We make small pneumatic handling parts for automation builders and sell them through dealers. Customers for our 12 mm drive want a two-jaw parallel gripper head that fits onto it.

1. Each jaw moves 4 mm. Both move together, equally about the drive's axis.
2. Each jaw grips inwards with 15 N at 6 bar, measured at its top, for workpieces up to 0.15 kg. Tell us what remains 20 mm higher. A held part must stay held if the air fails.
3. The jaws return to the same place within 0.02 mm either way.
4. The drive has a 12 h6 spigot, 8.5 mm tall. Through it comes a 6 mm piston rod with an M3 thread in its end, which stands 9.5 mm above the drive's face when drawn in. Its 4 mm stroke adjusts by a few tenths. It gives 51 N at 6 bar, and up to 100 N against a stop at 8 bar with its spring, which draws the rod in.
5. The head can be set at any angle on the spigot and fitted with hand tools.
6. Existing fingers must fit. They have a 6 mm tongue and M3 screws going 4 mm deep: either two on the jaw's end, 15 and 21 mm above the drive's face, or one on top, 4 mm in from the end seat. The end seats are 32.5 mm apart when closed; the top seat is 26 mm above the drive's face.
7. With jaws open and fingers off, it stays within 50 mm along the travel, 24 mm across and 32 mm above the drive's face. Mass is at most 125 g.
8. It works indoors, dry, at 0 to 50 °C. Regreasing comes no sooner than every 2 million cycles, without dismantling.
9. We expect 800 a year. This is a premium product: accuracy and life come before cost, but cost still counts.
10. We have turning, milling, grinding, sheet-metal work and assembly, with outside suppliers for castings, mouldings, heat treatment, coatings and standard parts.

# The design

**What the drive gives and the jaws need**

The drive gives 51 N over 4 mm, and each jaw needs 15 N over 4 mm. The ratio must therefore be 1 to 1. Without friction each jaw gets 25.5 N, so 10.5 N may be lost. The structure must carry 100 N.

For the workpiece, 2 × 15 N × friction 0.1 / safety 2 = 1.5 N, or 0.15 kg. The spring draws the rod in, so drawing in must close the jaws.

**Turning a 4 mm push into two 4 mm jaw strokes**

| Choice | Options | Decision |
|---|---|---|
| Transmission | Two bell cranks; wedge with hooked ways; flat cam with slots and pins | Cam. Cranks with 6 mm arms swing 19.5° each way, and need two pivots plus sliding ends for the arc. Hooked ways spread the load better, but put undercut sliding faces in three hardened pieces. |
| Jaw guide | Ball rail; T-slot; two round rods | Rods. In 4 mm of travel a 1 mm ball rolls less than one turn, which spreads grease poorly. A T-slot needs long ground undercuts. Hardened dowels come ground. |
| Hold on the spigot | Screwed flange; set screw; slit clamp | Clamp. A flange gives fixed angles, and a set screw dents the spigot. |

The slots stand at 45° to the piston's axis. At 30° the force would rise 1.7 times, but the cam would need 4 / tan 30° = 6.9 mm of lift, which the drive lacks.

**Grip after friction**

The cam pulls each pin down with 25.5 N. With the finger load at the jaw's top, both ends of the guide bores bear on the same side of the rods, so guide friction is simply μ × 25.5 N. Grip is 25.5 × [(1 − μ)/(1 + μ) − μ]. That gives 19.7 N at μ = 0.08, 17.0 N at 0.12 and 15.7 N at 0.14. MoS2 grease should keep friction below that.

In the fully open jaw the bores' two ends only just share the load at 0.14: the outer end takes (25.5 N × 1.7 mm + 15.7 N × 9 mm + 7 N mm from rod friction) / 7.7 mm = 24.9 N of the 25.5 N. With less friction the grip rises and the inner end lifts, which costs the open jaw up to 0.5 N and leaves 19.2 N at 0.08.

A finger 20 mm higher tilts the jaw and loads the bores on opposite sides. I estimate 10 to 14 N there with the jaw open, where the rods guide it over 8 mm; this is still to be tested. Rods of 40 mm would guide it over 12 mm and give 13 to 16 N, but they get in the way of wide fingers.

**Cam and pins**

At 100 N each pin carries 50 / cos 45° = 71 N. It bears on 3.3 mm of slot flank: √(21.4 N/mm × 115,000 / (π × 1.0)) gives about 890 MPa. At 450 HB, steel endures about 2.76 × 450 − 70 = 1,170 MPa of contact. The cam is wear steel of 450 HB, milled hard so that no later quench moves the slots.

The follower pins are 2 × 8 mm dowels, lightly pressed into the jaws. They lie between the guide rods, 0.5 mm from each, so they cannot work out.

**Rods and jaws**

Two 4 mm dowels stand 13 mm apart. They are 32 mm long, the longest stock length that stays inside the closed jaws. Rods of 35 mm would show by 0.25 mm at each end and 40 mm rods by 2.75 mm, which would block end-mounted fingers wider than the 9 mm between the rods. The price is guide length: at full opening 8.7 mm of rod remains in each jaw, including the rod's lead, where 40 mm rods would leave 12.7 mm.

The worst bending comes with jaws open, 100 N on the cam and a finger 20 mm above the jaw: (50 N × 6.25 mm + 50 N × 29 mm) / 2 rods = 881 N mm. Over 6.28 mm³ that is 140 MPa. Hard steel endures about 700 MPa, or 350 MPa when halved for the press fit's edge.

Each jaw has one guide bore 0.1 mm wider across, so pitch errors cannot bind it.

**A body that also clamps**

The body is an inverted T. Its 6 mm web is parted into two pillars by a 7 mm gap for the cam. The coupling screw's hexagon, 6.35 mm over corners, passes with 0.3 mm a side.

A 1 mm slit above the spigot's grip and a second from the bore to the end free one arm. An M3 screw pulls it in.

**Coupling that still lets the head turn**

The M3 screw clamps a sleeve to the piston rod, not the cam. The cam keeps 0.02 mm of float, so the head can be turned after coupling. This costs stroke: slot, guide and float take about 0.05 mm, so the drive is set to 4.05 mm for a full 4 mm at the jaws.

**How the pieces are made at 800 a year**

Nearly every working face needs cutting to size, so casting tools would save little.

| Piece | Material | Process and its demand |
|---|---|---|
| Body | 42CrMo4 | Milled from toughened bar, slit, tumbled, blackened; both rod seats reamed in one set-up |
| Jaw, 2 | 16MnCr5 | Milled, case-hardened, bores and finger groove ground, blackened; pin seat reamed soft and gauged after hardening |
| Cam | Wear steel, 450 HB | Milled, bore and height ground, blackened; all slot flanks finished in one set-up |
| Coupling sleeve | Stainless 420 | Turned, hardened, ground on shank, shoulder and end |
| Rods, follower pins | Hardened steel | Bought ISO 8734 dowels |
| Screws, thrust washer | Steel | Bought; the washer is a hardened DIN 988 ring |

The head has no air passage, hose, cable or sensor. Those belong to the drive.

**Assembly, fitting and greasing**

1. Lay the greased cam on the base and slide a jaw over each wing.
2. Press in the far rod, which lines up the jaws.
3. Press both pins in across the empty near bores and through the slots.
4. Press in the near rod, then lock both rods with M3 set screws and thread lock.
5. Seat the clamp screw. Park the sleeve, washer and coupling screw on one jaw for shipping.

The user puts the sleeve into the cam from below, slides the head onto the spigot and clamps it. With the jaws open, the cam's top stands 0.3 mm above the pillars, so a spanner reaches the coupling screw. Fresh grease reaches the rods through the holes in the jaws' sides, and the cam's slots through the gap between web and open jaws.

**Check against the brief**

| Need | Verdict |
|---|---|
| 4 mm per jaw, together | Met with the drive set to 4.05 mm; the head's own stop is at 4.1 mm |
| 15 N at the jaw's top | Not shown yet: reached by calculation up to friction 0.14, where just 0.7 N is to spare, and the friction is assumed, so the grip is to be tested; estimated 10 to 14 N at 20 mm higher |
| 0.15 kg workpiece | Met at the jaw's top once its 15 N is proved; a tall finger at 10 N holds 0.10 kg with the same safety |
| Held without air | Open: the spring closes the jaws, but needs 2 × 7.5 N / 0.614 = 24 N to hold 0.15 kg at friction 0.1 on the part and 0.14 in the head, without safety; its force alone is to be tested |
| 0.02 mm either way | Met by the head itself when gripping, by calculation: the cam's pull and the part's push take up slot, rods and float the same way at every stroke. Only the cam's play on its sleeve is left, nominally 0.010 mm and at worst 4.008 − 3.982 = 0.026 mm, or 0.013 either way. The piston rod's own side play comes on top and is to be measured; beyond 0.007 mm either way the rod needs a closer guide. Missed with empty jaws: they stay loose by 0.021 (slot) + 0.012 (rods) + 0.020 (cam's float) + 0.010 (cam on sleeve) = 0.063 mm, or 0.032 either way; at the open jaw's top the short guide adds tilt, which raises the rods' share to 0.021 and the sum to 0.072 mm, or 0.036 either way; at worst over 0.1 mm in all. A light spring drawing the jaws together, not in the model yet, must take up all of this but the cam's play on its sleeve, unless the buyer needs the 0.02 mm only when gripping; that is still to be asked |
| Drive fit, any angle | Met: the 12 H7 seat is 9 mm deep for the 8.5 mm spigot, and rod and collar reach the cam at 9.5 + 2.5 = 12 mm; clamp holding torque to be tested |
| 100 N against a stop | Met by calculation in the rods (140 of 350 MPa) and slots (890 of 1,170 MPa contact); slot wear to be tested |
| Existing fingers | Met, with the limits below: 6 H8 groove, end threads at 15 and 21 mm, top seat at 26 mm, end seats 32.5 mm apart; the rods end 1.25 mm inside the closed jaws, so end-mounted fingers wider than the 9 mm between the rods fit too |
| 50 × 24 × 32 mm | Met in use: 42.7 × 20 × 28.4 mm, the height being the raised coupling screw; with the coupling set parked for shipping, the head is 40.8 mm high |
| 125 g | Met: about 110 g, all steel |
| 0 to 50 °C, 2 million cycles | To be tested |
| Cost | Not costed; to be worked out for 800 a year before release |

Trade-offs I accept:

- Finger screws must go no deeper than 4 mm. The lower end thread starts to open into the cam's pocket at about 3.8 mm.
- The top thread meets the upper end thread. If all three screws are used, the top one may go only 3.3 mm deep.
- There are no wipers, so the head suits clean, dry places only.

design.py (build123d, millimetres) builds the pieces and their assembly, and ends with product, the parts list, where each made piece names the folder of its shop programs. Its other words: bodies: what moves as one, the first standing still; joins: how the copies of a body hold; joints: a tree, each at 0 in the pose drawn; holds_by: the pair that keeps a setting, or hand, or load; stops: copies that meet at the end of a range; loops: pins that close a linkage; order: each copy with the way it comes from, and how far; show: about six seconds of the product at work; along: threaded on before the wire is fixed; part_of: the larger machine; yearly: how many are made in a year; spec: the ratings, loads, sizes and flows of such a product; tools: tool points with their payload; tolerances: datums, sizes and fits that matter, by piece.

FILE: design.py
"""Two-jaw parallel gripper head for a 12 mm pneumatic drive.

The drive's piston rod moves a flat cam along z. Two slots in the cam move a pin in each jaw,
and the jaws slide along y on two rods. The coupling set is parked on one jaw, as it is shipped.
Slots, pins and rods run in MoS2 grease; the holes in the jaws' sides lead fresh grease to the rods.
"""
import math

from build123d import *


# General
WIDTH = 20
STROKE = 4  # of each jaw
RESERVE = 0.1  # travel past the stroke to the head's own stop
EDGE = 0.2  # edge break
LEAD_IN = 0.3  # chamfer at the mouth of a fit
M3, M3_PITCH, M3_CORE, M3_CLEAR, M3_SINK = 3, 0.5, 2.5, 3.4, 3.4

# Body
BASE_L, BASE_H = 30, 12
WEB_T, WEB_TOP, WEB_ROOT = 6, 25, 2
PILLAR_GAP = 7  # passes the coupling screw's hexagon at any angle, with 0.3 a side
SPIGOT_D, SPIGOT_DEPTH, SPIGOT_LEAD = 12, 9, 0.5  # 12 H7 for the drive's 12 h6 spigot
PISTON_HOLE_D = 6.2  # passes the 6 mm piston rod and the sleeve's collar
SLIT_W, SLIT_Z, SLIT_L = 1, 8, 26.5
SAW_D = 32  # the slit runs out on this circle
CLAMP_Y, CLAMP_Z = 11, 4
CLAMP_BORE_D, CLAMP_BORE_DEPTH = 6, 3.3
ACCESS_D, ACCESS_Z, END_SINK_D, SIDE_SINK_D = 4, 4, 5.4, 4.6

# Guide; rods and follower pins are ISO 8734 dowels, drawn in the middle of their m6 band
ROD_SEAT, ROD_PITCH, ROD_Z = 4, 13, 18
ROD_D = ROD_SEAT + 0.008  # a light press in the body
ROD_L, ROD_LEAD, ROD_END_R = 32, 0.63, 0.6  # the rods stay inside the closed jaws, clear of wide fingers
ROD_BORE = ROD_SEAT + 0.02  # 4 E6 in the jaw, the running fit on an m6 dowel
BORE_RELIEF = 0.1  # each jaw's second bore is this much wider across, and takes up errors of the rods' pitch
ROD_XS = (ROD_PITCH / 2, -ROD_PITCH / 2)
DOWEL_LEAD_ANGLE = 15

# Jaw; its origin lies on the inner face, midway between the rods
JAW_L, JAW_ABOVE, JAW_GAP = 14, 9, 0.3
JAW_BELOW = ROD_Z - BASE_H - JAW_GAP
JAW_NOSE, JAW_HEEL = 2.5, 2  # chamfers: outside at the top, inside at the bottom
GROOVE_W, GROOVE_DEPTH = 6 + 0.01, 1  # locates the finger; 6 H8, drawn in the middle of its band
SEAT_SPAN = 32.5  # over both finger seats, closed
END_SEAT, TOP_SEAT = JAW_L - GROOVE_DEPTH, JAW_ABOVE - GROOVE_DEPTH
JAW_Y = SEAT_SPAN / 2 - END_SEAT  # inner face, closed
FINGER_PITCH, FINGER_BACK, FINGER_THREAD = 6, 4, 4
FINGER_Y = END_SEAT - FINGER_BACK
FINGER_TAP, FINGER_DRILL = FINGER_THREAD + 0.5, FINGER_THREAD + 1.5  # of the top thread
SHARED_THREAD = TOP_SEAT - FINGER_PITCH / 2 - M3 / 2 - 0.2  # for the top screw, where the upper end thread holds a screw too
NOTCH_DEPTH = 2  # in the inner face, as wide as the groove
NOTCH_Z = 5  # centre of its round end
POCKET_W, POCKET_LEAN = 4, 30  # for the cam's wing
PIN_SEAT_D, PIN_Y = 2, 2
PIN_D = PIN_SEAT_D + 0.005  # a light press in both cheeks; the rods shut it in besides
PIN_L, PIN_LEAD, PIN_END_R = 8, 0.35, 0.16
PIN_WAY_D, PIN_SINK_D = 2.1, 2.3  # the pin passes freely as far as the rod bore

# Cam; its origin is the middle of its underside
CAM_L, CAM_H, CAM_BORE = 23, 9.3, 4
HUB_W, HUB_L, HUB_ROOT = 5.8, 5.4, 0.5
BORE_EDGE = 0.1  # at the top of the bore, where the washer bears
WING_T = POCKET_W - 0.3
SLOT_ANGLE = 45  # from the piston's axis
SLOT_W = PIN_D + 0.015
SLOT_OVERRUN = 0.2
WING_WALL = 2.25  # from a slot's centre line to the wing's back
WING_TIP_R, CAM_CORNER_R = 2, 0.5
LIFT = STROKE / math.tan(math.radians(SLOT_ANGLE))
FULL_STROKE = STROKE + RESERVE
FULL_LIFT = LIFT * FULL_STROKE / STROKE
SLOT_WAY = Vector(math.sin(math.radians(SLOT_ANGLE)), -math.cos(math.radians(SLOT_ANGLE)))
PIN_CLOSED = Vector(JAW_Y + PIN_Y, ROD_Z - BASE_H)  # the pin's y and z in the cam
PIN_OPEN = PIN_CLOSED + Vector(FULL_STROKE, -FULL_LIFT)
SLOT_ENDS = (PIN_CLOSED - SLOT_WAY * SLOT_OVERRUN, PIN_OPEN - SLOT_WAY * (SLOT_W - PIN_D) / 2)
SLOT_ACROSS = Vector(-SLOT_WAY.Y, SLOT_WAY.X)
SLOT_FLANKS = [(PIN_CLOSED + PIN_OPEN + SLOT_ACROSS * way * SLOT_W) / 2 for way in (1, -1)]  # the middle of each
SLOT_TIP = SLOT_ENDS[1] + SLOT_WAY * SLOT_W / 2

# Coupling set; in service the screw goes 3.2 into the piston rod, with thread lock and 1.1 to 1.4 N m, and is tightened with the jaws open
SLEEVE_D = CAM_BORE - 0.01  # ground: it centres the cam, and with it the grip
SLEEVE_BORE, SLEEVE_ROOT = 3.1, 0.2
CAM_FLOAT = 0.02  # between collar and washer, so that the head turns on the drive
SLEEVE_SQUEEZE = 0.02  # the screw's 2.2 kN shortens the shank by this
SLEEVE_SHANK = CAM_H + CAM_FLOAT + SLEEVE_SQUEEZE
COLLAR_D, COLLAR_H = 5.9, 2.5
SLEEVE_L = COLLAR_H + SLEEVE_SHANK
WASHER_BORE, WASHER_D, WASHER_T = 3.06, 6, 1  # DIN 988 support washer: a closed ring, hardened and ground

# Screws
SCREW_L, SET_SCREW_L, SCREW_TIP = 16, 5, 0.35
CAP_D, CAP_H, CAP_EDGE, CAP_KEY, CAP_KEY_DEPTH = 5.5, 3, 0.25, 2.5, 1.6  # ISO 4762
HEX_AF, HEX_H, HEX_TOP_D = 5.5, 2, 5.3  # ISO 4017
SET_KEY, SET_KEY_DEPTH = 1.5, 2  # ISO 4026

UP = (Align.CENTER, Align.CENTER, Align.MIN)
DOWN = (Align.CENTER, Align.CENTER, Align.MAX)


def face_at(origin, normal):
    return Plane(origin=origin, z_dir=normal)


def channel(width, depth):
    """The section of an open channel with broken edges, from its floor up."""
    flank = [(width / 2, 0), (width / 2, depth - EDGE), (width / 2 + 2 * EDGE, depth + EDGE)]
    return flank + [(-x, h) for x, h in reversed(flank)]


def body_outline():
    """The inverted T in y and z, anticlockwise."""
    end, web = BASE_L / 2, WEB_T / 2
    half = [(end, 0), (end, BASE_H), (web + WEB_ROOT, BASE_H), (web, BASE_H + WEB_ROOT), (web, WEB_TOP)]
    return half + [(-y, z) for y, z in reversed(half)]


def slit_saw_centre():
    """Where the slitting saw stands, in x and y, at the end of the long slit."""
    x = SAW_D / 2 - SLIT_W / 2
    return x, BASE_L / 2 - SLIT_L + math.sqrt((SAW_D / 2) ** 2 - (x - WIDTH / 2) ** 2)


def jaw_outline():
    """The jaw's side in y and z, anticlockwise."""
    return [(JAW_HEEL, -JAW_BELOW), (JAW_L, -JAW_BELOW), (JAW_L, JAW_ABOVE - JAW_NOSE),
            (JAW_L - JAW_NOSE, JAW_ABOVE), (0, JAW_ABOVE), (0, JAW_HEEL - JAW_BELOW)]


def pocket_floor(z):
    """The y of the pocket's leaning floor at height z in the jaw."""
    return NOTCH_DEPTH + (TOP_SEAT - z) * math.tan(math.radians(POCKET_LEAN))


def cam_outline():
    """The cam's side in y and z, anticlockwise, with each corner's radius."""
    back = PIN_CLOSED + SLOT_ACROSS * WING_WALL
    tip = back + SLOT_WAY * ((CAM_L / 2 - back.X) / SLOT_WAY.X)
    shoulder = back + SLOT_WAY * ((CAM_H - back.Y) / SLOT_WAY.Y)
    half = [(CAM_L / 2, 0, CAM_CORNER_R), (tip.X, tip.Y, WING_TIP_R), (shoulder.X, shoulder.Y, CAM_CORNER_R)]
    return half + [(-y, z, r) for y, z, r in reversed(half)]


def make_body():
    with BuildPart() as body:
        with BuildSketch(Plane.YZ) as side:
            Polygon(*body_outline(), align=None)
            chamfer([v for v in side.vertices() if abs(v.X) > BASE_L / 2 - EDGE or v.Y > WEB_TOP - EDGE], EDGE)
        extrude(amount=WIDTH / 2, both=True)
        chamfer([e for f in body.faces().filter_by(Axis.X) for e in f.edges()], EDGE)

        # The cam's way parts the web into two pillars, with a lead-in for the coupling screw's head
        with BuildSketch(Plane.XZ.shift_origin((0, 0, BASE_H))):
            Polygon(*channel(PILLAR_GAP, WEB_TOP - BASE_H), align=None)
        extrude(amount=BASE_L / 2, both=True, mode=Mode.SUBTRACT)

        # Seat for the drive's spigot
        with Locations(face_at((0, 0, 0), (0, 0, -1))):
            CounterSinkHole(SPIGOT_D / 2, SPIGOT_D / 2 + SPIGOT_LEAD, SPIGOT_DEPTH, 90)
            Hole(PISTON_HOLE_D / 2, WEB_TOP)

        # Rod seats and their set screws
        with Locations(*[face_at((x, -WEB_T / 2, ROD_Z), (0, -1, 0)) for x in ROD_XS]):
            CounterSinkHole(ROD_SEAT / 2, ROD_SEAT / 2 + LEAD_IN, WEB_T, 90)
        with Locations(*[(x, 0, WEB_TOP) for x in ROD_XS]):
            CounterSinkHole(M3 / 2, M3_SINK / 2, WEB_TOP - ROD_Z, 90)

        # Access holes into the spigot's seat
        with Locations(face_at((0, -BASE_L / 2, ACCESS_Z), (0, -1, 0))):
            CounterSinkHole(ACCESS_D / 2, END_SINK_D / 2, BASE_L / 2, 90)
        with Locations(face_at((-WIDTH / 2, 0, ACCESS_Z), (-1, 0, 0))):
            CounterSinkHole(ACCESS_D / 2, SIDE_SINK_D / 2, WIDTH / 2, 90)

        # Clamp screw: clear in the arm, tapped beyond the slit
        with Locations(face_at((WIDTH / 2, CLAMP_Y, CLAMP_Z), (1, 0, 0))):
            Cylinder(CLAMP_BORE_D / 2, CLAMP_BORE_DEPTH, align=DOWN, mode=Mode.SUBTRACT)
            Cylinder(M3_CLEAR / 2, WIDTH / 2, align=DOWN, mode=Mode.SUBTRACT)
        with Locations(face_at((-WIDTH / 2, CLAMP_Y, CLAMP_Z), (-1, 0, 0))):
            CounterSinkHole(M3 / 2, M3_SINK / 2, WIDTH / 2, 90)

        # The long slit frees the clamp arm from the web
        saw_x, saw_y = slit_saw_centre()
        with BuildSketch(Plane.XY.offset(SLIT_Z)):
            SlotCenterPoint((saw_x, BASE_L / 2), (saw_x, saw_y), SAW_D)
        extrude(amount=SLIT_W, mode=Mode.SUBTRACT)

        # The short slit runs from the spigot's seat to the screw's end
        Box(SLIT_W, BASE_L, SLIT_Z + SLIT_W / 2, align=(Align.CENTER, Align.MIN, Align.MIN), mode=Mode.SUBTRACT)
    return body.part


def make_jaw():
    with BuildPart() as jaw:
        with BuildSketch(Plane.YZ) as side:
            Polygon(*jaw_outline(), align=None)
            chamfer([side.vertices().sort_by_distance(p)[0] for p in ((JAW_L, -JAW_BELOW), (0, JAW_ABOVE))], EDGE)
        extrude(amount=WIDTH / 2, both=True)
        chamfer([e for f in jaw.faces().filter_by(Axis.X) for e in f.edges()], EDGE)

        # Finger groove over the top and down the end, with broken edges
        for seat in (Plane((0, 0, TOP_SEAT), (1, 0, 0), (0, -1, 0)), Plane((0, END_SEAT, 0), (1, 0, 0), (0, 0, 1))):
            with BuildSketch(seat):
                Polygon(*channel(GROOVE_W, GROOVE_DEPTH), align=None)
            extrude(amount=JAW_L, both=True, mode=Mode.SUBTRACT)

        # Notch in the inner face
        with BuildSketch(Plane.XZ):
            SlotCenterPoint((0, JAW_ABOVE), (0, NOTCH_Z), GROOVE_W)
        extrude(amount=-NOTCH_DEPTH, mode=Mode.SUBTRACT)

        # Pocket for the cam's wing
        with BuildSketch(Plane.YZ):
            Polygon((0, -JAW_BELOW), (pocket_floor(-JAW_BELOW), -JAW_BELOW), (pocket_floor(JAW_ABOVE), JAW_ABOVE), (0, JAW_ABOVE), align=None)
        extrude(amount=POCKET_W / 2, both=True, mode=Mode.SUBTRACT)

        # Guide bores: the first guides the jaw, the second only keeps it from turning
        with Locations(*[face_at((x, y, 0), (0, way, 0)) for x in ROD_XS for y, way in ((0, -1), (JAW_L, 1))]):
            CounterSinkHole(ROD_BORE / 2, ROD_BORE / 2 + LEAD_IN, JAW_L, 90)
        with BuildSketch(Plane.XZ), Locations((ROD_XS[1], 0)):
            SlotCenterToCenter(BORE_RELIEF, ROD_BORE)
        extrude(amount=-JAW_L, mode=Mode.SUBTRACT)

        # The pin's seat between the guide bores, and its way in from either side
        with Locations(face_at((WIDTH / 2, PIN_Y, 0), (1, 0, 0)), face_at((-WIDTH / 2, PIN_Y, 0), (-1, 0, 0))):
            Hole(PIN_SEAT_D / 2, WIDTH / 2)
            CounterSinkHole(PIN_WAY_D / 2, PIN_SINK_D / 2, (WIDTH - ROD_PITCH) / 2, 90)

        # Finger threads, M3 to ISO 261. Both end threads run through into the pocket, and the top thread opens into the upper one.
        # A finger is held by the end pair or by the top thread, FINGER_THREAD deep; with all three the top screw goes SHARED_THREAD deep.
        with Locations(*[face_at((0, END_SEAT, way * FINGER_PITCH / 2), (0, 1, 0)) for way in (1, -1)]):
            CounterSinkHole(M3 / 2, M3_SINK / 2, END_SEAT - NOTCH_DEPTH, 90)
        with Locations((0, FINGER_Y, TOP_SEAT)):
            CounterSinkHole(M3 / 2, M3_SINK / 2, FINGER_TAP, 90)
    return jaw.part


def make_cam():
    with BuildPart() as cam:
        # A hub between the pillars, and two thinner wings
        with BuildSketch() as plan:
            Rectangle(HUB_W, HUB_L)
            Rectangle(WING_T, CAM_L)
            fillet([v for v in plan.vertices() if abs(v.X) < HUB_W / 2 - EDGE and abs(v.Y) < HUB_L], HUB_ROOT)
        extrude(amount=CAM_H)
        with BuildSketch(Plane.YZ) as side:
            Polygon(*[(y, z) for y, z, _ in cam_outline()], align=None)
            for y, z, radius in cam_outline():
                fillet(side.vertices().sort_by_distance((y, z))[0], radius)
        extrude(amount=HUB_W, both=True, mode=Mode.INTERSECT)

        # The slots, with a lead-in for the pin on either side
        with BuildSketch(Plane.YZ):
            for way in (1, -1):
                inner, outer = (Vector(way * end.X, end.Y) for end in SLOT_ENDS)
                SlotCenterPoint((inner + outer) / 2, outer, SLOT_W)
        extrude(amount=HUB_W, both=True, mode=Mode.SUBTRACT)
        chamfer([e for f in cam.faces().filter_by(Axis.X) for w in f.inner_wires() for e in w.edges()], EDGE)

        # Bore for the coupling sleeve, which enters from below
        for mouth, edge in ((face_at((0, 0, 0), (0, 0, -1)), LEAD_IN), (face_at((0, 0, CAM_H), (0, 0, 1)), BORE_EDGE)):
            with Locations(mouth):
                CounterSinkHole(CAM_BORE / 2, CAM_BORE / 2 + edge, CAM_H, 90)
    return cam.part


def make_coupling_sleeve():
    with BuildPart() as sleeve:
        Cylinder(COLLAR_D / 2, COLLAR_H, align=UP)
        chamfer(sleeve.edges().filter_by(GeomType.CIRCLE), EDGE)
        # The shank's end is left square, so that the washer has the whole ring to stand on
        Cylinder(SLEEVE_D / 2, SLEEVE_L, align=UP)
        fillet(sleeve.edges().filter_by(GeomType.CIRCLE).group_by(SortBy.RADIUS)[0].sort_by(Axis.Z)[0], SLEEVE_ROOT)
        Hole(SLEEVE_BORE / 2)
    return sleeve.part


def dowel(d, length, lead, end_r):
    """A hardened dowel, standing on its lead."""
    with BuildPart() as pin:
        with BuildSketch(Plane.XZ) as half:
            tip = d / 2 - lead * math.tan(math.radians(DOWEL_LEAD_ANGLE))
            Polygon((0, 0), (tip, 0), (d / 2, lead), (d / 2, length), (0, length), align=None)
            fillet([half.vertices().sort_by_distance(p)[0] for p in ((tip, 0), (d / 2, length))], end_r)
        revolve(axis=Axis.Z)
    return pin.part


def make_guide_rod():
    return dowel(ROD_D, ROD_L, ROD_LEAD, ROD_END_R)


def make_follower_pin():
    return dowel(PIN_D, PIN_L, PIN_LEAD, PIN_END_R)


def make_thrust_washer():
    with BuildPart() as washer:
        Cylinder(WASHER_D / 2, WASHER_T, align=UP)
        Hole(WASHER_BORE / 2)
    return washer.part


def make_clamp_screw():
    with BuildPart() as screw:
        Cylinder(M3 / 2, SCREW_L, align=DOWN)
        chamfer(screw.edges().sort_by(Axis.Z)[0], SCREW_TIP)
        Cylinder(CAP_D / 2, CAP_H, align=UP)
        chamfer(screw.edges().sort_by(Axis.Z)[-1], CAP_EDGE)
        with BuildSketch(Plane.XY.offset(CAP_H)):
            RegularPolygon(CAP_KEY / 2, 6, major_radius=False)
        extrude(amount=-CAP_KEY_DEPTH, mode=Mode.SUBTRACT)
    return screw.part


def make_coupling_screw():
    with BuildPart() as screw:
        with BuildSketch():
            RegularPolygon(HEX_AF / 2, 6, major_radius=False)
        extrude(amount=HEX_H)
        Cone(HEX_TOP_D / 2 + HEX_H / math.tan(math.radians(30)), HEX_TOP_D / 2, HEX_H, align=UP, mode=Mode.INTERSECT)
        Cylinder(M3 / 2, SCREW_L, align=DOWN)
        chamfer(screw.edges().sort_by(Axis.Z)[0], SCREW_TIP)
    return screw.part


def make_set_screw():
    with BuildPart() as screw:
        Cylinder(M3 / 2, SET_SCREW_L, align=DOWN)
        chamfer(screw.edges().sort_by(Axis.Z)[0], SCREW_TIP)
        with BuildSketch():
            RegularPolygon(SET_KEY / 2, 6, major_radius=False)
        extrude(amount=-SET_KEY_DEPTH, mode=Mode.SUBTRACT)
    return screw.part


POST_Y, POST_Z = JAW_Y + FINGER_Y, ROD_Z + TOP_SEAT

if __name__ == "__main__":
    jaw, rod, pin, set_screw = make_jaw(), make_guide_rod(), make_follower_pin(), make_set_screw()
    assembly = Compound(children=[
        Location((0, 0, 0)) * make_body(),  # Body-1
        Location((0, 0, BASE_H)) * make_cam(),  # Cam-1
        Location((0, JAW_Y, ROD_Z)) * jaw,  # Jaw-1
        Location((0, -JAW_Y, ROD_Z), (0, 0, 180)) * jaw,  # Jaw-2
        *[Location((-PIN_L / 2, way * (JAW_Y + PIN_Y), ROD_Z), (0, 90, 0)) * pin for way in (1, -1)],  # Follower pin
        *[Location((x, ROD_L / 2, ROD_Z), (90, 0, 0)) * rod for x in ROD_XS],  # Guide rod
        *[Location((x, 0, ROD_Z + ROD_D / 2 + SET_SCREW_L)) * set_screw for x in ROD_XS],  # Set screw, thread lock
        Location((WIDTH / 2 - CLAMP_BORE_DEPTH, CLAMP_Y, CLAMP_Z), (0, 90, 0)) * make_clamp_screw(),  # Clamp screw-1
        Location((0, POST_Y, POST_Z)) * make_coupling_sleeve(),  # Coupling sleeve-1
        Location((0, POST_Y, POST_Z + SLEEVE_L)) * make_thrust_washer(),  # Thrust washer-1
        Location((0, POST_Y, POST_Z + SLEEVE_L + WASHER_T), (0, 0, 90)) * make_coupling_screw(),  # Coupling screw-1
    ])

product = {
    "name": "Two-jaw parallel gripper head for a 12 mm pneumatic drive",
    "yearly": 800,
    "part_of": "pneumatic gripper module, whose drive brings the piston, the spring and the spigot",
    "pieces": {
        "Body": {"folder": "body", "material": "alloy steel 42CrMo4", "finish": "blackened steel"},
        "Jaw": {"folder": "jaw", "material": "case-hardening steel 16MnCr5", "finish": "blackened steel"},
        "Cam": {"folder": "cam", "material": "wear steel 450 HB", "finish": "blackened steel"},
        "Coupling sleeve": {"folder": "coupling_sleeve", "material": "stainless steel 420", "finish": "stainless steel"},
        "Guide rod": {"bought": f"hardened dowel pin {ROD_SEAT} m6 x {ROD_L}, steel, ISO 8734", "material": "hardened steel, 60 HRC", "finish": "ground steel", "grams": 3.1},
        "Follower pin": {"bought": f"hardened dowel pin {PIN_SEAT_D} m6 x {PIN_L}, steel, ISO 8734", "material": "hardened steel, 60 HRC", "finish": "ground steel", "grams": 0.2},
        "Set screw, thread lock": {"bought": f"ISO4026 M3x{SET_SCREW_L}", "finish": "zinc steel"},
        "Clamp screw": {"bought": f"ISO4762 M3x{SCREW_L}", "finish": "zinc steel"},
        "Thrust washer": {"bought": f"support washer {M3} x {WASHER_D} x {WASHER_T}, hardened, DIN 988", "material": "spring steel", "finish": "blackened steel", "grams": 0.16},
        "Coupling screw": {"bought": f"ISO4017 M3x{SCREW_L}", "finish": "zinc steel"},
    },
    # The coupling set rides on jaw A only for shipping; in service it passes through the cam into the piston rod
    "bodies": {
        "body": ["Body-1", "Guide rod-1", "Guide rod-2", "Set screw, thread lock-1", "Set screw, thread lock-2", "Clamp screw-1"],
        "cam": ["Cam-1"],
        "jaw A": ["Jaw-1", "Follower pin-1", "Coupling sleeve-1", "Thrust washer-1", "Coupling screw-1"],
        "jaw B": ["Jaw-2", "Follower pin-2"],
    },
    "joins": [[f"{pin}-{k}", seat, "press"] for k in (1, 2) for pin, seat in (("Guide rod", "Body-1"), ("Follower pin", f"Jaw-{k}"))],
    "joints": [
        # The head also turns all round on the drive's spigot until the clamp screw locks it; with no spigot here that joint is left out
        # The jaws' pockets hold the cam across the width; the drive's piston rod centres it between the jaws, and air or spring moves and holds it
        {"name": "cam", "type": "slide", "on": "body", "moves": "cam", "at": [0, 0, BASE_H], "axis": [0, 0, 1], "range": [0, FULL_LIFT], "holds_by": "load"},
        {"name": "jaw A", "type": "slide", "on": "body", "moves": "jaw A", "at": [0, JAW_Y + JAW_L / 2, ROD_Z], "axis": [0, 1, 0], "range": [0, FULL_STROKE]},
        {"name": "jaw B", "type": "slide", "on": "body", "moves": "jaw B", "at": [0, -JAW_Y - JAW_L / 2, ROD_Z], "axis": [0, -1, 0], "range": [0, FULL_STROKE]},
    ],
    "loops": [
        {"type": "slot", "between": ["cam", name], "at": [0, way * (JAW_Y + PIN_Y), ROD_Z], "axis": [1, 0, 0], "along": [0, way * SLOT_WAY.X, SLOT_WAY.Y]}
        for name, way in (("jaw A", 1), ("jaw B", -1))
    ],
    # The head's own stops; open, both pins reach their slots' ends, and in service the drive's stroke stop is set to act first
    "stops": [
        {"joint": "cam", "at": 0, "between": ["Cam-1", "Body-1"]},
        {"joint": "cam", "at": FULL_LIFT, "between": ["Cam-1", "Follower pin-1"]},
    ],
    # No drives and no cables: the head is sold without its cylinder, valve and sensors
    "tools": [{"on": "Jaw-1", "at": [0, SEAT_SPAN / 2, ROD_Z], "payload_kg": 0.15}],  # estimated from the grip, with friction 0.1 and a margin of 2
    "order": [
        {"put": ["Body-1"]},
        {"put": ["Cam-1"], "from": [0, 0, 1], "travel": 20},  # its slots greased
        {"put": ["Jaw-1"], "from": [0, 1, 0], "travel": 15},  # its bores greased
        {"put": ["Jaw-2"], "from": [0, -1, 0], "travel": 15},
        # The far rod goes in first and lines both jaws up with the cam; the press tool bears on the base's end and so centres the rod,
        # and its 3.8 punch follows the rod 1.25 into the closed jaw's bore
        {"put": ["Guide rod-2"], "from": [0, -1, 0], "travel": 45},
        # The pins cross the near rod's empty bore; the punch's shoulder stops on the jaw's side, and leaves the pin 0.5 clear of each rod
        {"put": ["Follower pin-1", "Follower pin-2"], "from": [1, 0, 0], "travel": 20},
        {"put": ["Guide rod-1"], "from": [0, -1, 0], "travel": 45},
        {"put": ["Set screw, thread lock-1", "Set screw, thread lock-2"], "from": [0, 0, 1], "travel": 12},
        {"put": ["Clamp screw-1"], "from": [1, 0, 0], "travel": 25},  # only seated; it is tightened on the spigot
        {"put": ["Coupling sleeve-1"], "from": [0, 0, 1], "travel": 10},
        {"put": ["Thrust washer-1"], "from": [0, 0, 1], "travel": 10},
        {"put": ["Coupling screw-1"], "from": [0, 0, 1], "travel": 20},
    ],
    "show": [
        {"move": {"cam": LIFT}, "seconds": 1.5},
        {"move": {"cam": 0}, "seconds": 1.5},
        {"move": {"cam": LIFT}, "seconds": 1},
        {"move": {"cam": LIFT / 4}, "seconds": 0.7},
        {"move": {"cam": LIFT}, "seconds": 0.6},
        {"move": {"cam": 0}, "seconds": 0.7},
    ],
    "tolerances": {
        # Both rod seats are reamed in one set-up, parallel within 0.01 over the rods' whole length
        "Body": {"general": "ISO 2768-mK", "datums": [[0, -BASE_L / 3, 0], [-SPIGOT_D / 2, 0, SLIT_Z - SLIT_W], [-WIDTH / 2, 0, SLIT_Z]],
                 "features": [{"at": [-SPIGOT_D / 2, 0, SLIT_Z - SLIT_W], "size": "H7", "ra": 0.8},
                              *[{"at": [x, 0, ROD_Z - ROD_SEAT / 2], "size": "JS6", "position": 0.02, "ra": 0.8} for x in ROD_XS],
                              {"at": [0, BASE_L / 3, BASE_H], "place": 0.05},
                              *[{"at": [way * PILLAR_GAP / 2, 0, ROD_Z], "place": 0.05} for way in (1, -1)]]},
        "Jaw": {"general": "ISO 2768-mK", "datums": [[0, END_SEAT, 0], *[[x, JAW_L / 2, ROD_BORE / 2] for x in ROD_XS]],
                "features": [*[{"at": [x, JAW_L / 2, ROD_BORE / 2], "size": "H6", "position": 0.01, "ra": 0.4} for x in ROD_XS],
                             *[{"at": [way * (POCKET_W + PIN_L) / 4, PIN_Y, PIN_SEAT_D / 2], "size": [-0.007, 0.01], "position": 0.02, "ra": 0.8} for way in (1, -1)],
                             *[{"at": [way * GROOVE_W / 2, y, z], "place": 0.005, "ra": 0.8} for way in (1, -1)
                               for y, z in ((FINGER_Y, TOP_SEAT + GROOVE_DEPTH / 2), (END_SEAT + GROOVE_DEPTH / 2, 0))],
                             {"at": [0, FINGER_Y / 2, TOP_SEAT], "place": 0.02, "ra": 0.8},
                             {"at": [ROD_XS[0], JAW_L / 2, -JAW_BELOW], "place": 0.05},
                             *[{"at": [way * POCKET_W / 2, PIN_Y + PIN_SEAT_D, 0], "place": 0.05} for way in (1, -1)]]},
        # All four flanks are finished in one set-up, and the bore is ground true to them
        "Cam": {"general": "ISO 2768-mK", "datums": [[0, CAM_L / 4, 0], [CAM_BORE / 2, 0, CAM_H / 2], [HUB_W / 2, 0, CAM_H / 2]],
                "features": [{"at": [CAM_BORE / 2, 0, CAM_H / 2], "size": "H6", "ra": 0.4},
                             {"at": [0, HUB_L / 2, CAM_H], "place": 0.005, "ra": 0.4},
                             *[{"at": [0, way * flank.X, flank.Y], "place": 0.01, "ra": 0.4} for way in (1, -1) for flank in SLOT_FLANKS],
                             *[{"at": [0, way * SLOT_TIP.X, SLOT_TIP.Y], "size": [-0.006, 0.008]} for way in (1, -1)]]},  # the slots' width
        "Coupling sleeve": {"general": "ISO 2768-mK", "datums": [[COLLAR_D / 2 - 2 * EDGE, 0, COLLAR_H], [SLEEVE_D / 2, 0, SLEEVE_L / 2]],
                            "features": [{"at": [SLEEVE_D / 2, 0, SLEEVE_L / 2], "size": "h6", "ra": 0.4},
                                         {"at": [(SLEEVE_D + SLEEVE_BORE) / 4, 0, SLEEVE_L], "place": 0.005, "ra": 0.4}]},
    },
    "spec": {
        "grams": 111,
        "size": [2 * (JAW_Y + JAW_L), WIDTH, None],  # jaws closed
        "celsius": [0, 50],
        "lubricant": "lithium grease with MoS2, NLGI 2, on slots, pins, guide bores and the cam's end faces; renewed every 2 million cycles",
        "finger_screws": {"thread": "M3", "deep": FINGER_THREAD, "top_with_upper_end": SHARED_THREAD},
        "mates": [["Jaw-1", "M3"], ["Jaw-2", "M3"]],
        # The 12 mm piston on its 6 mm through rod gives 51 N at 6 bar, half of it to each jaw, which grips with 15 N or more up to a friction of 0.14
        "work": [{"drive": "cam", "by": "fluid", "out": name, "travel": STROKE, "newtons": 15, "rated": 25.5} for name in ("jaw A", "jaw B")],
        "loads": [{"joint": "cam", "newtons": 100}],  # 8 bar and the drive's spring against a stop
    },
}
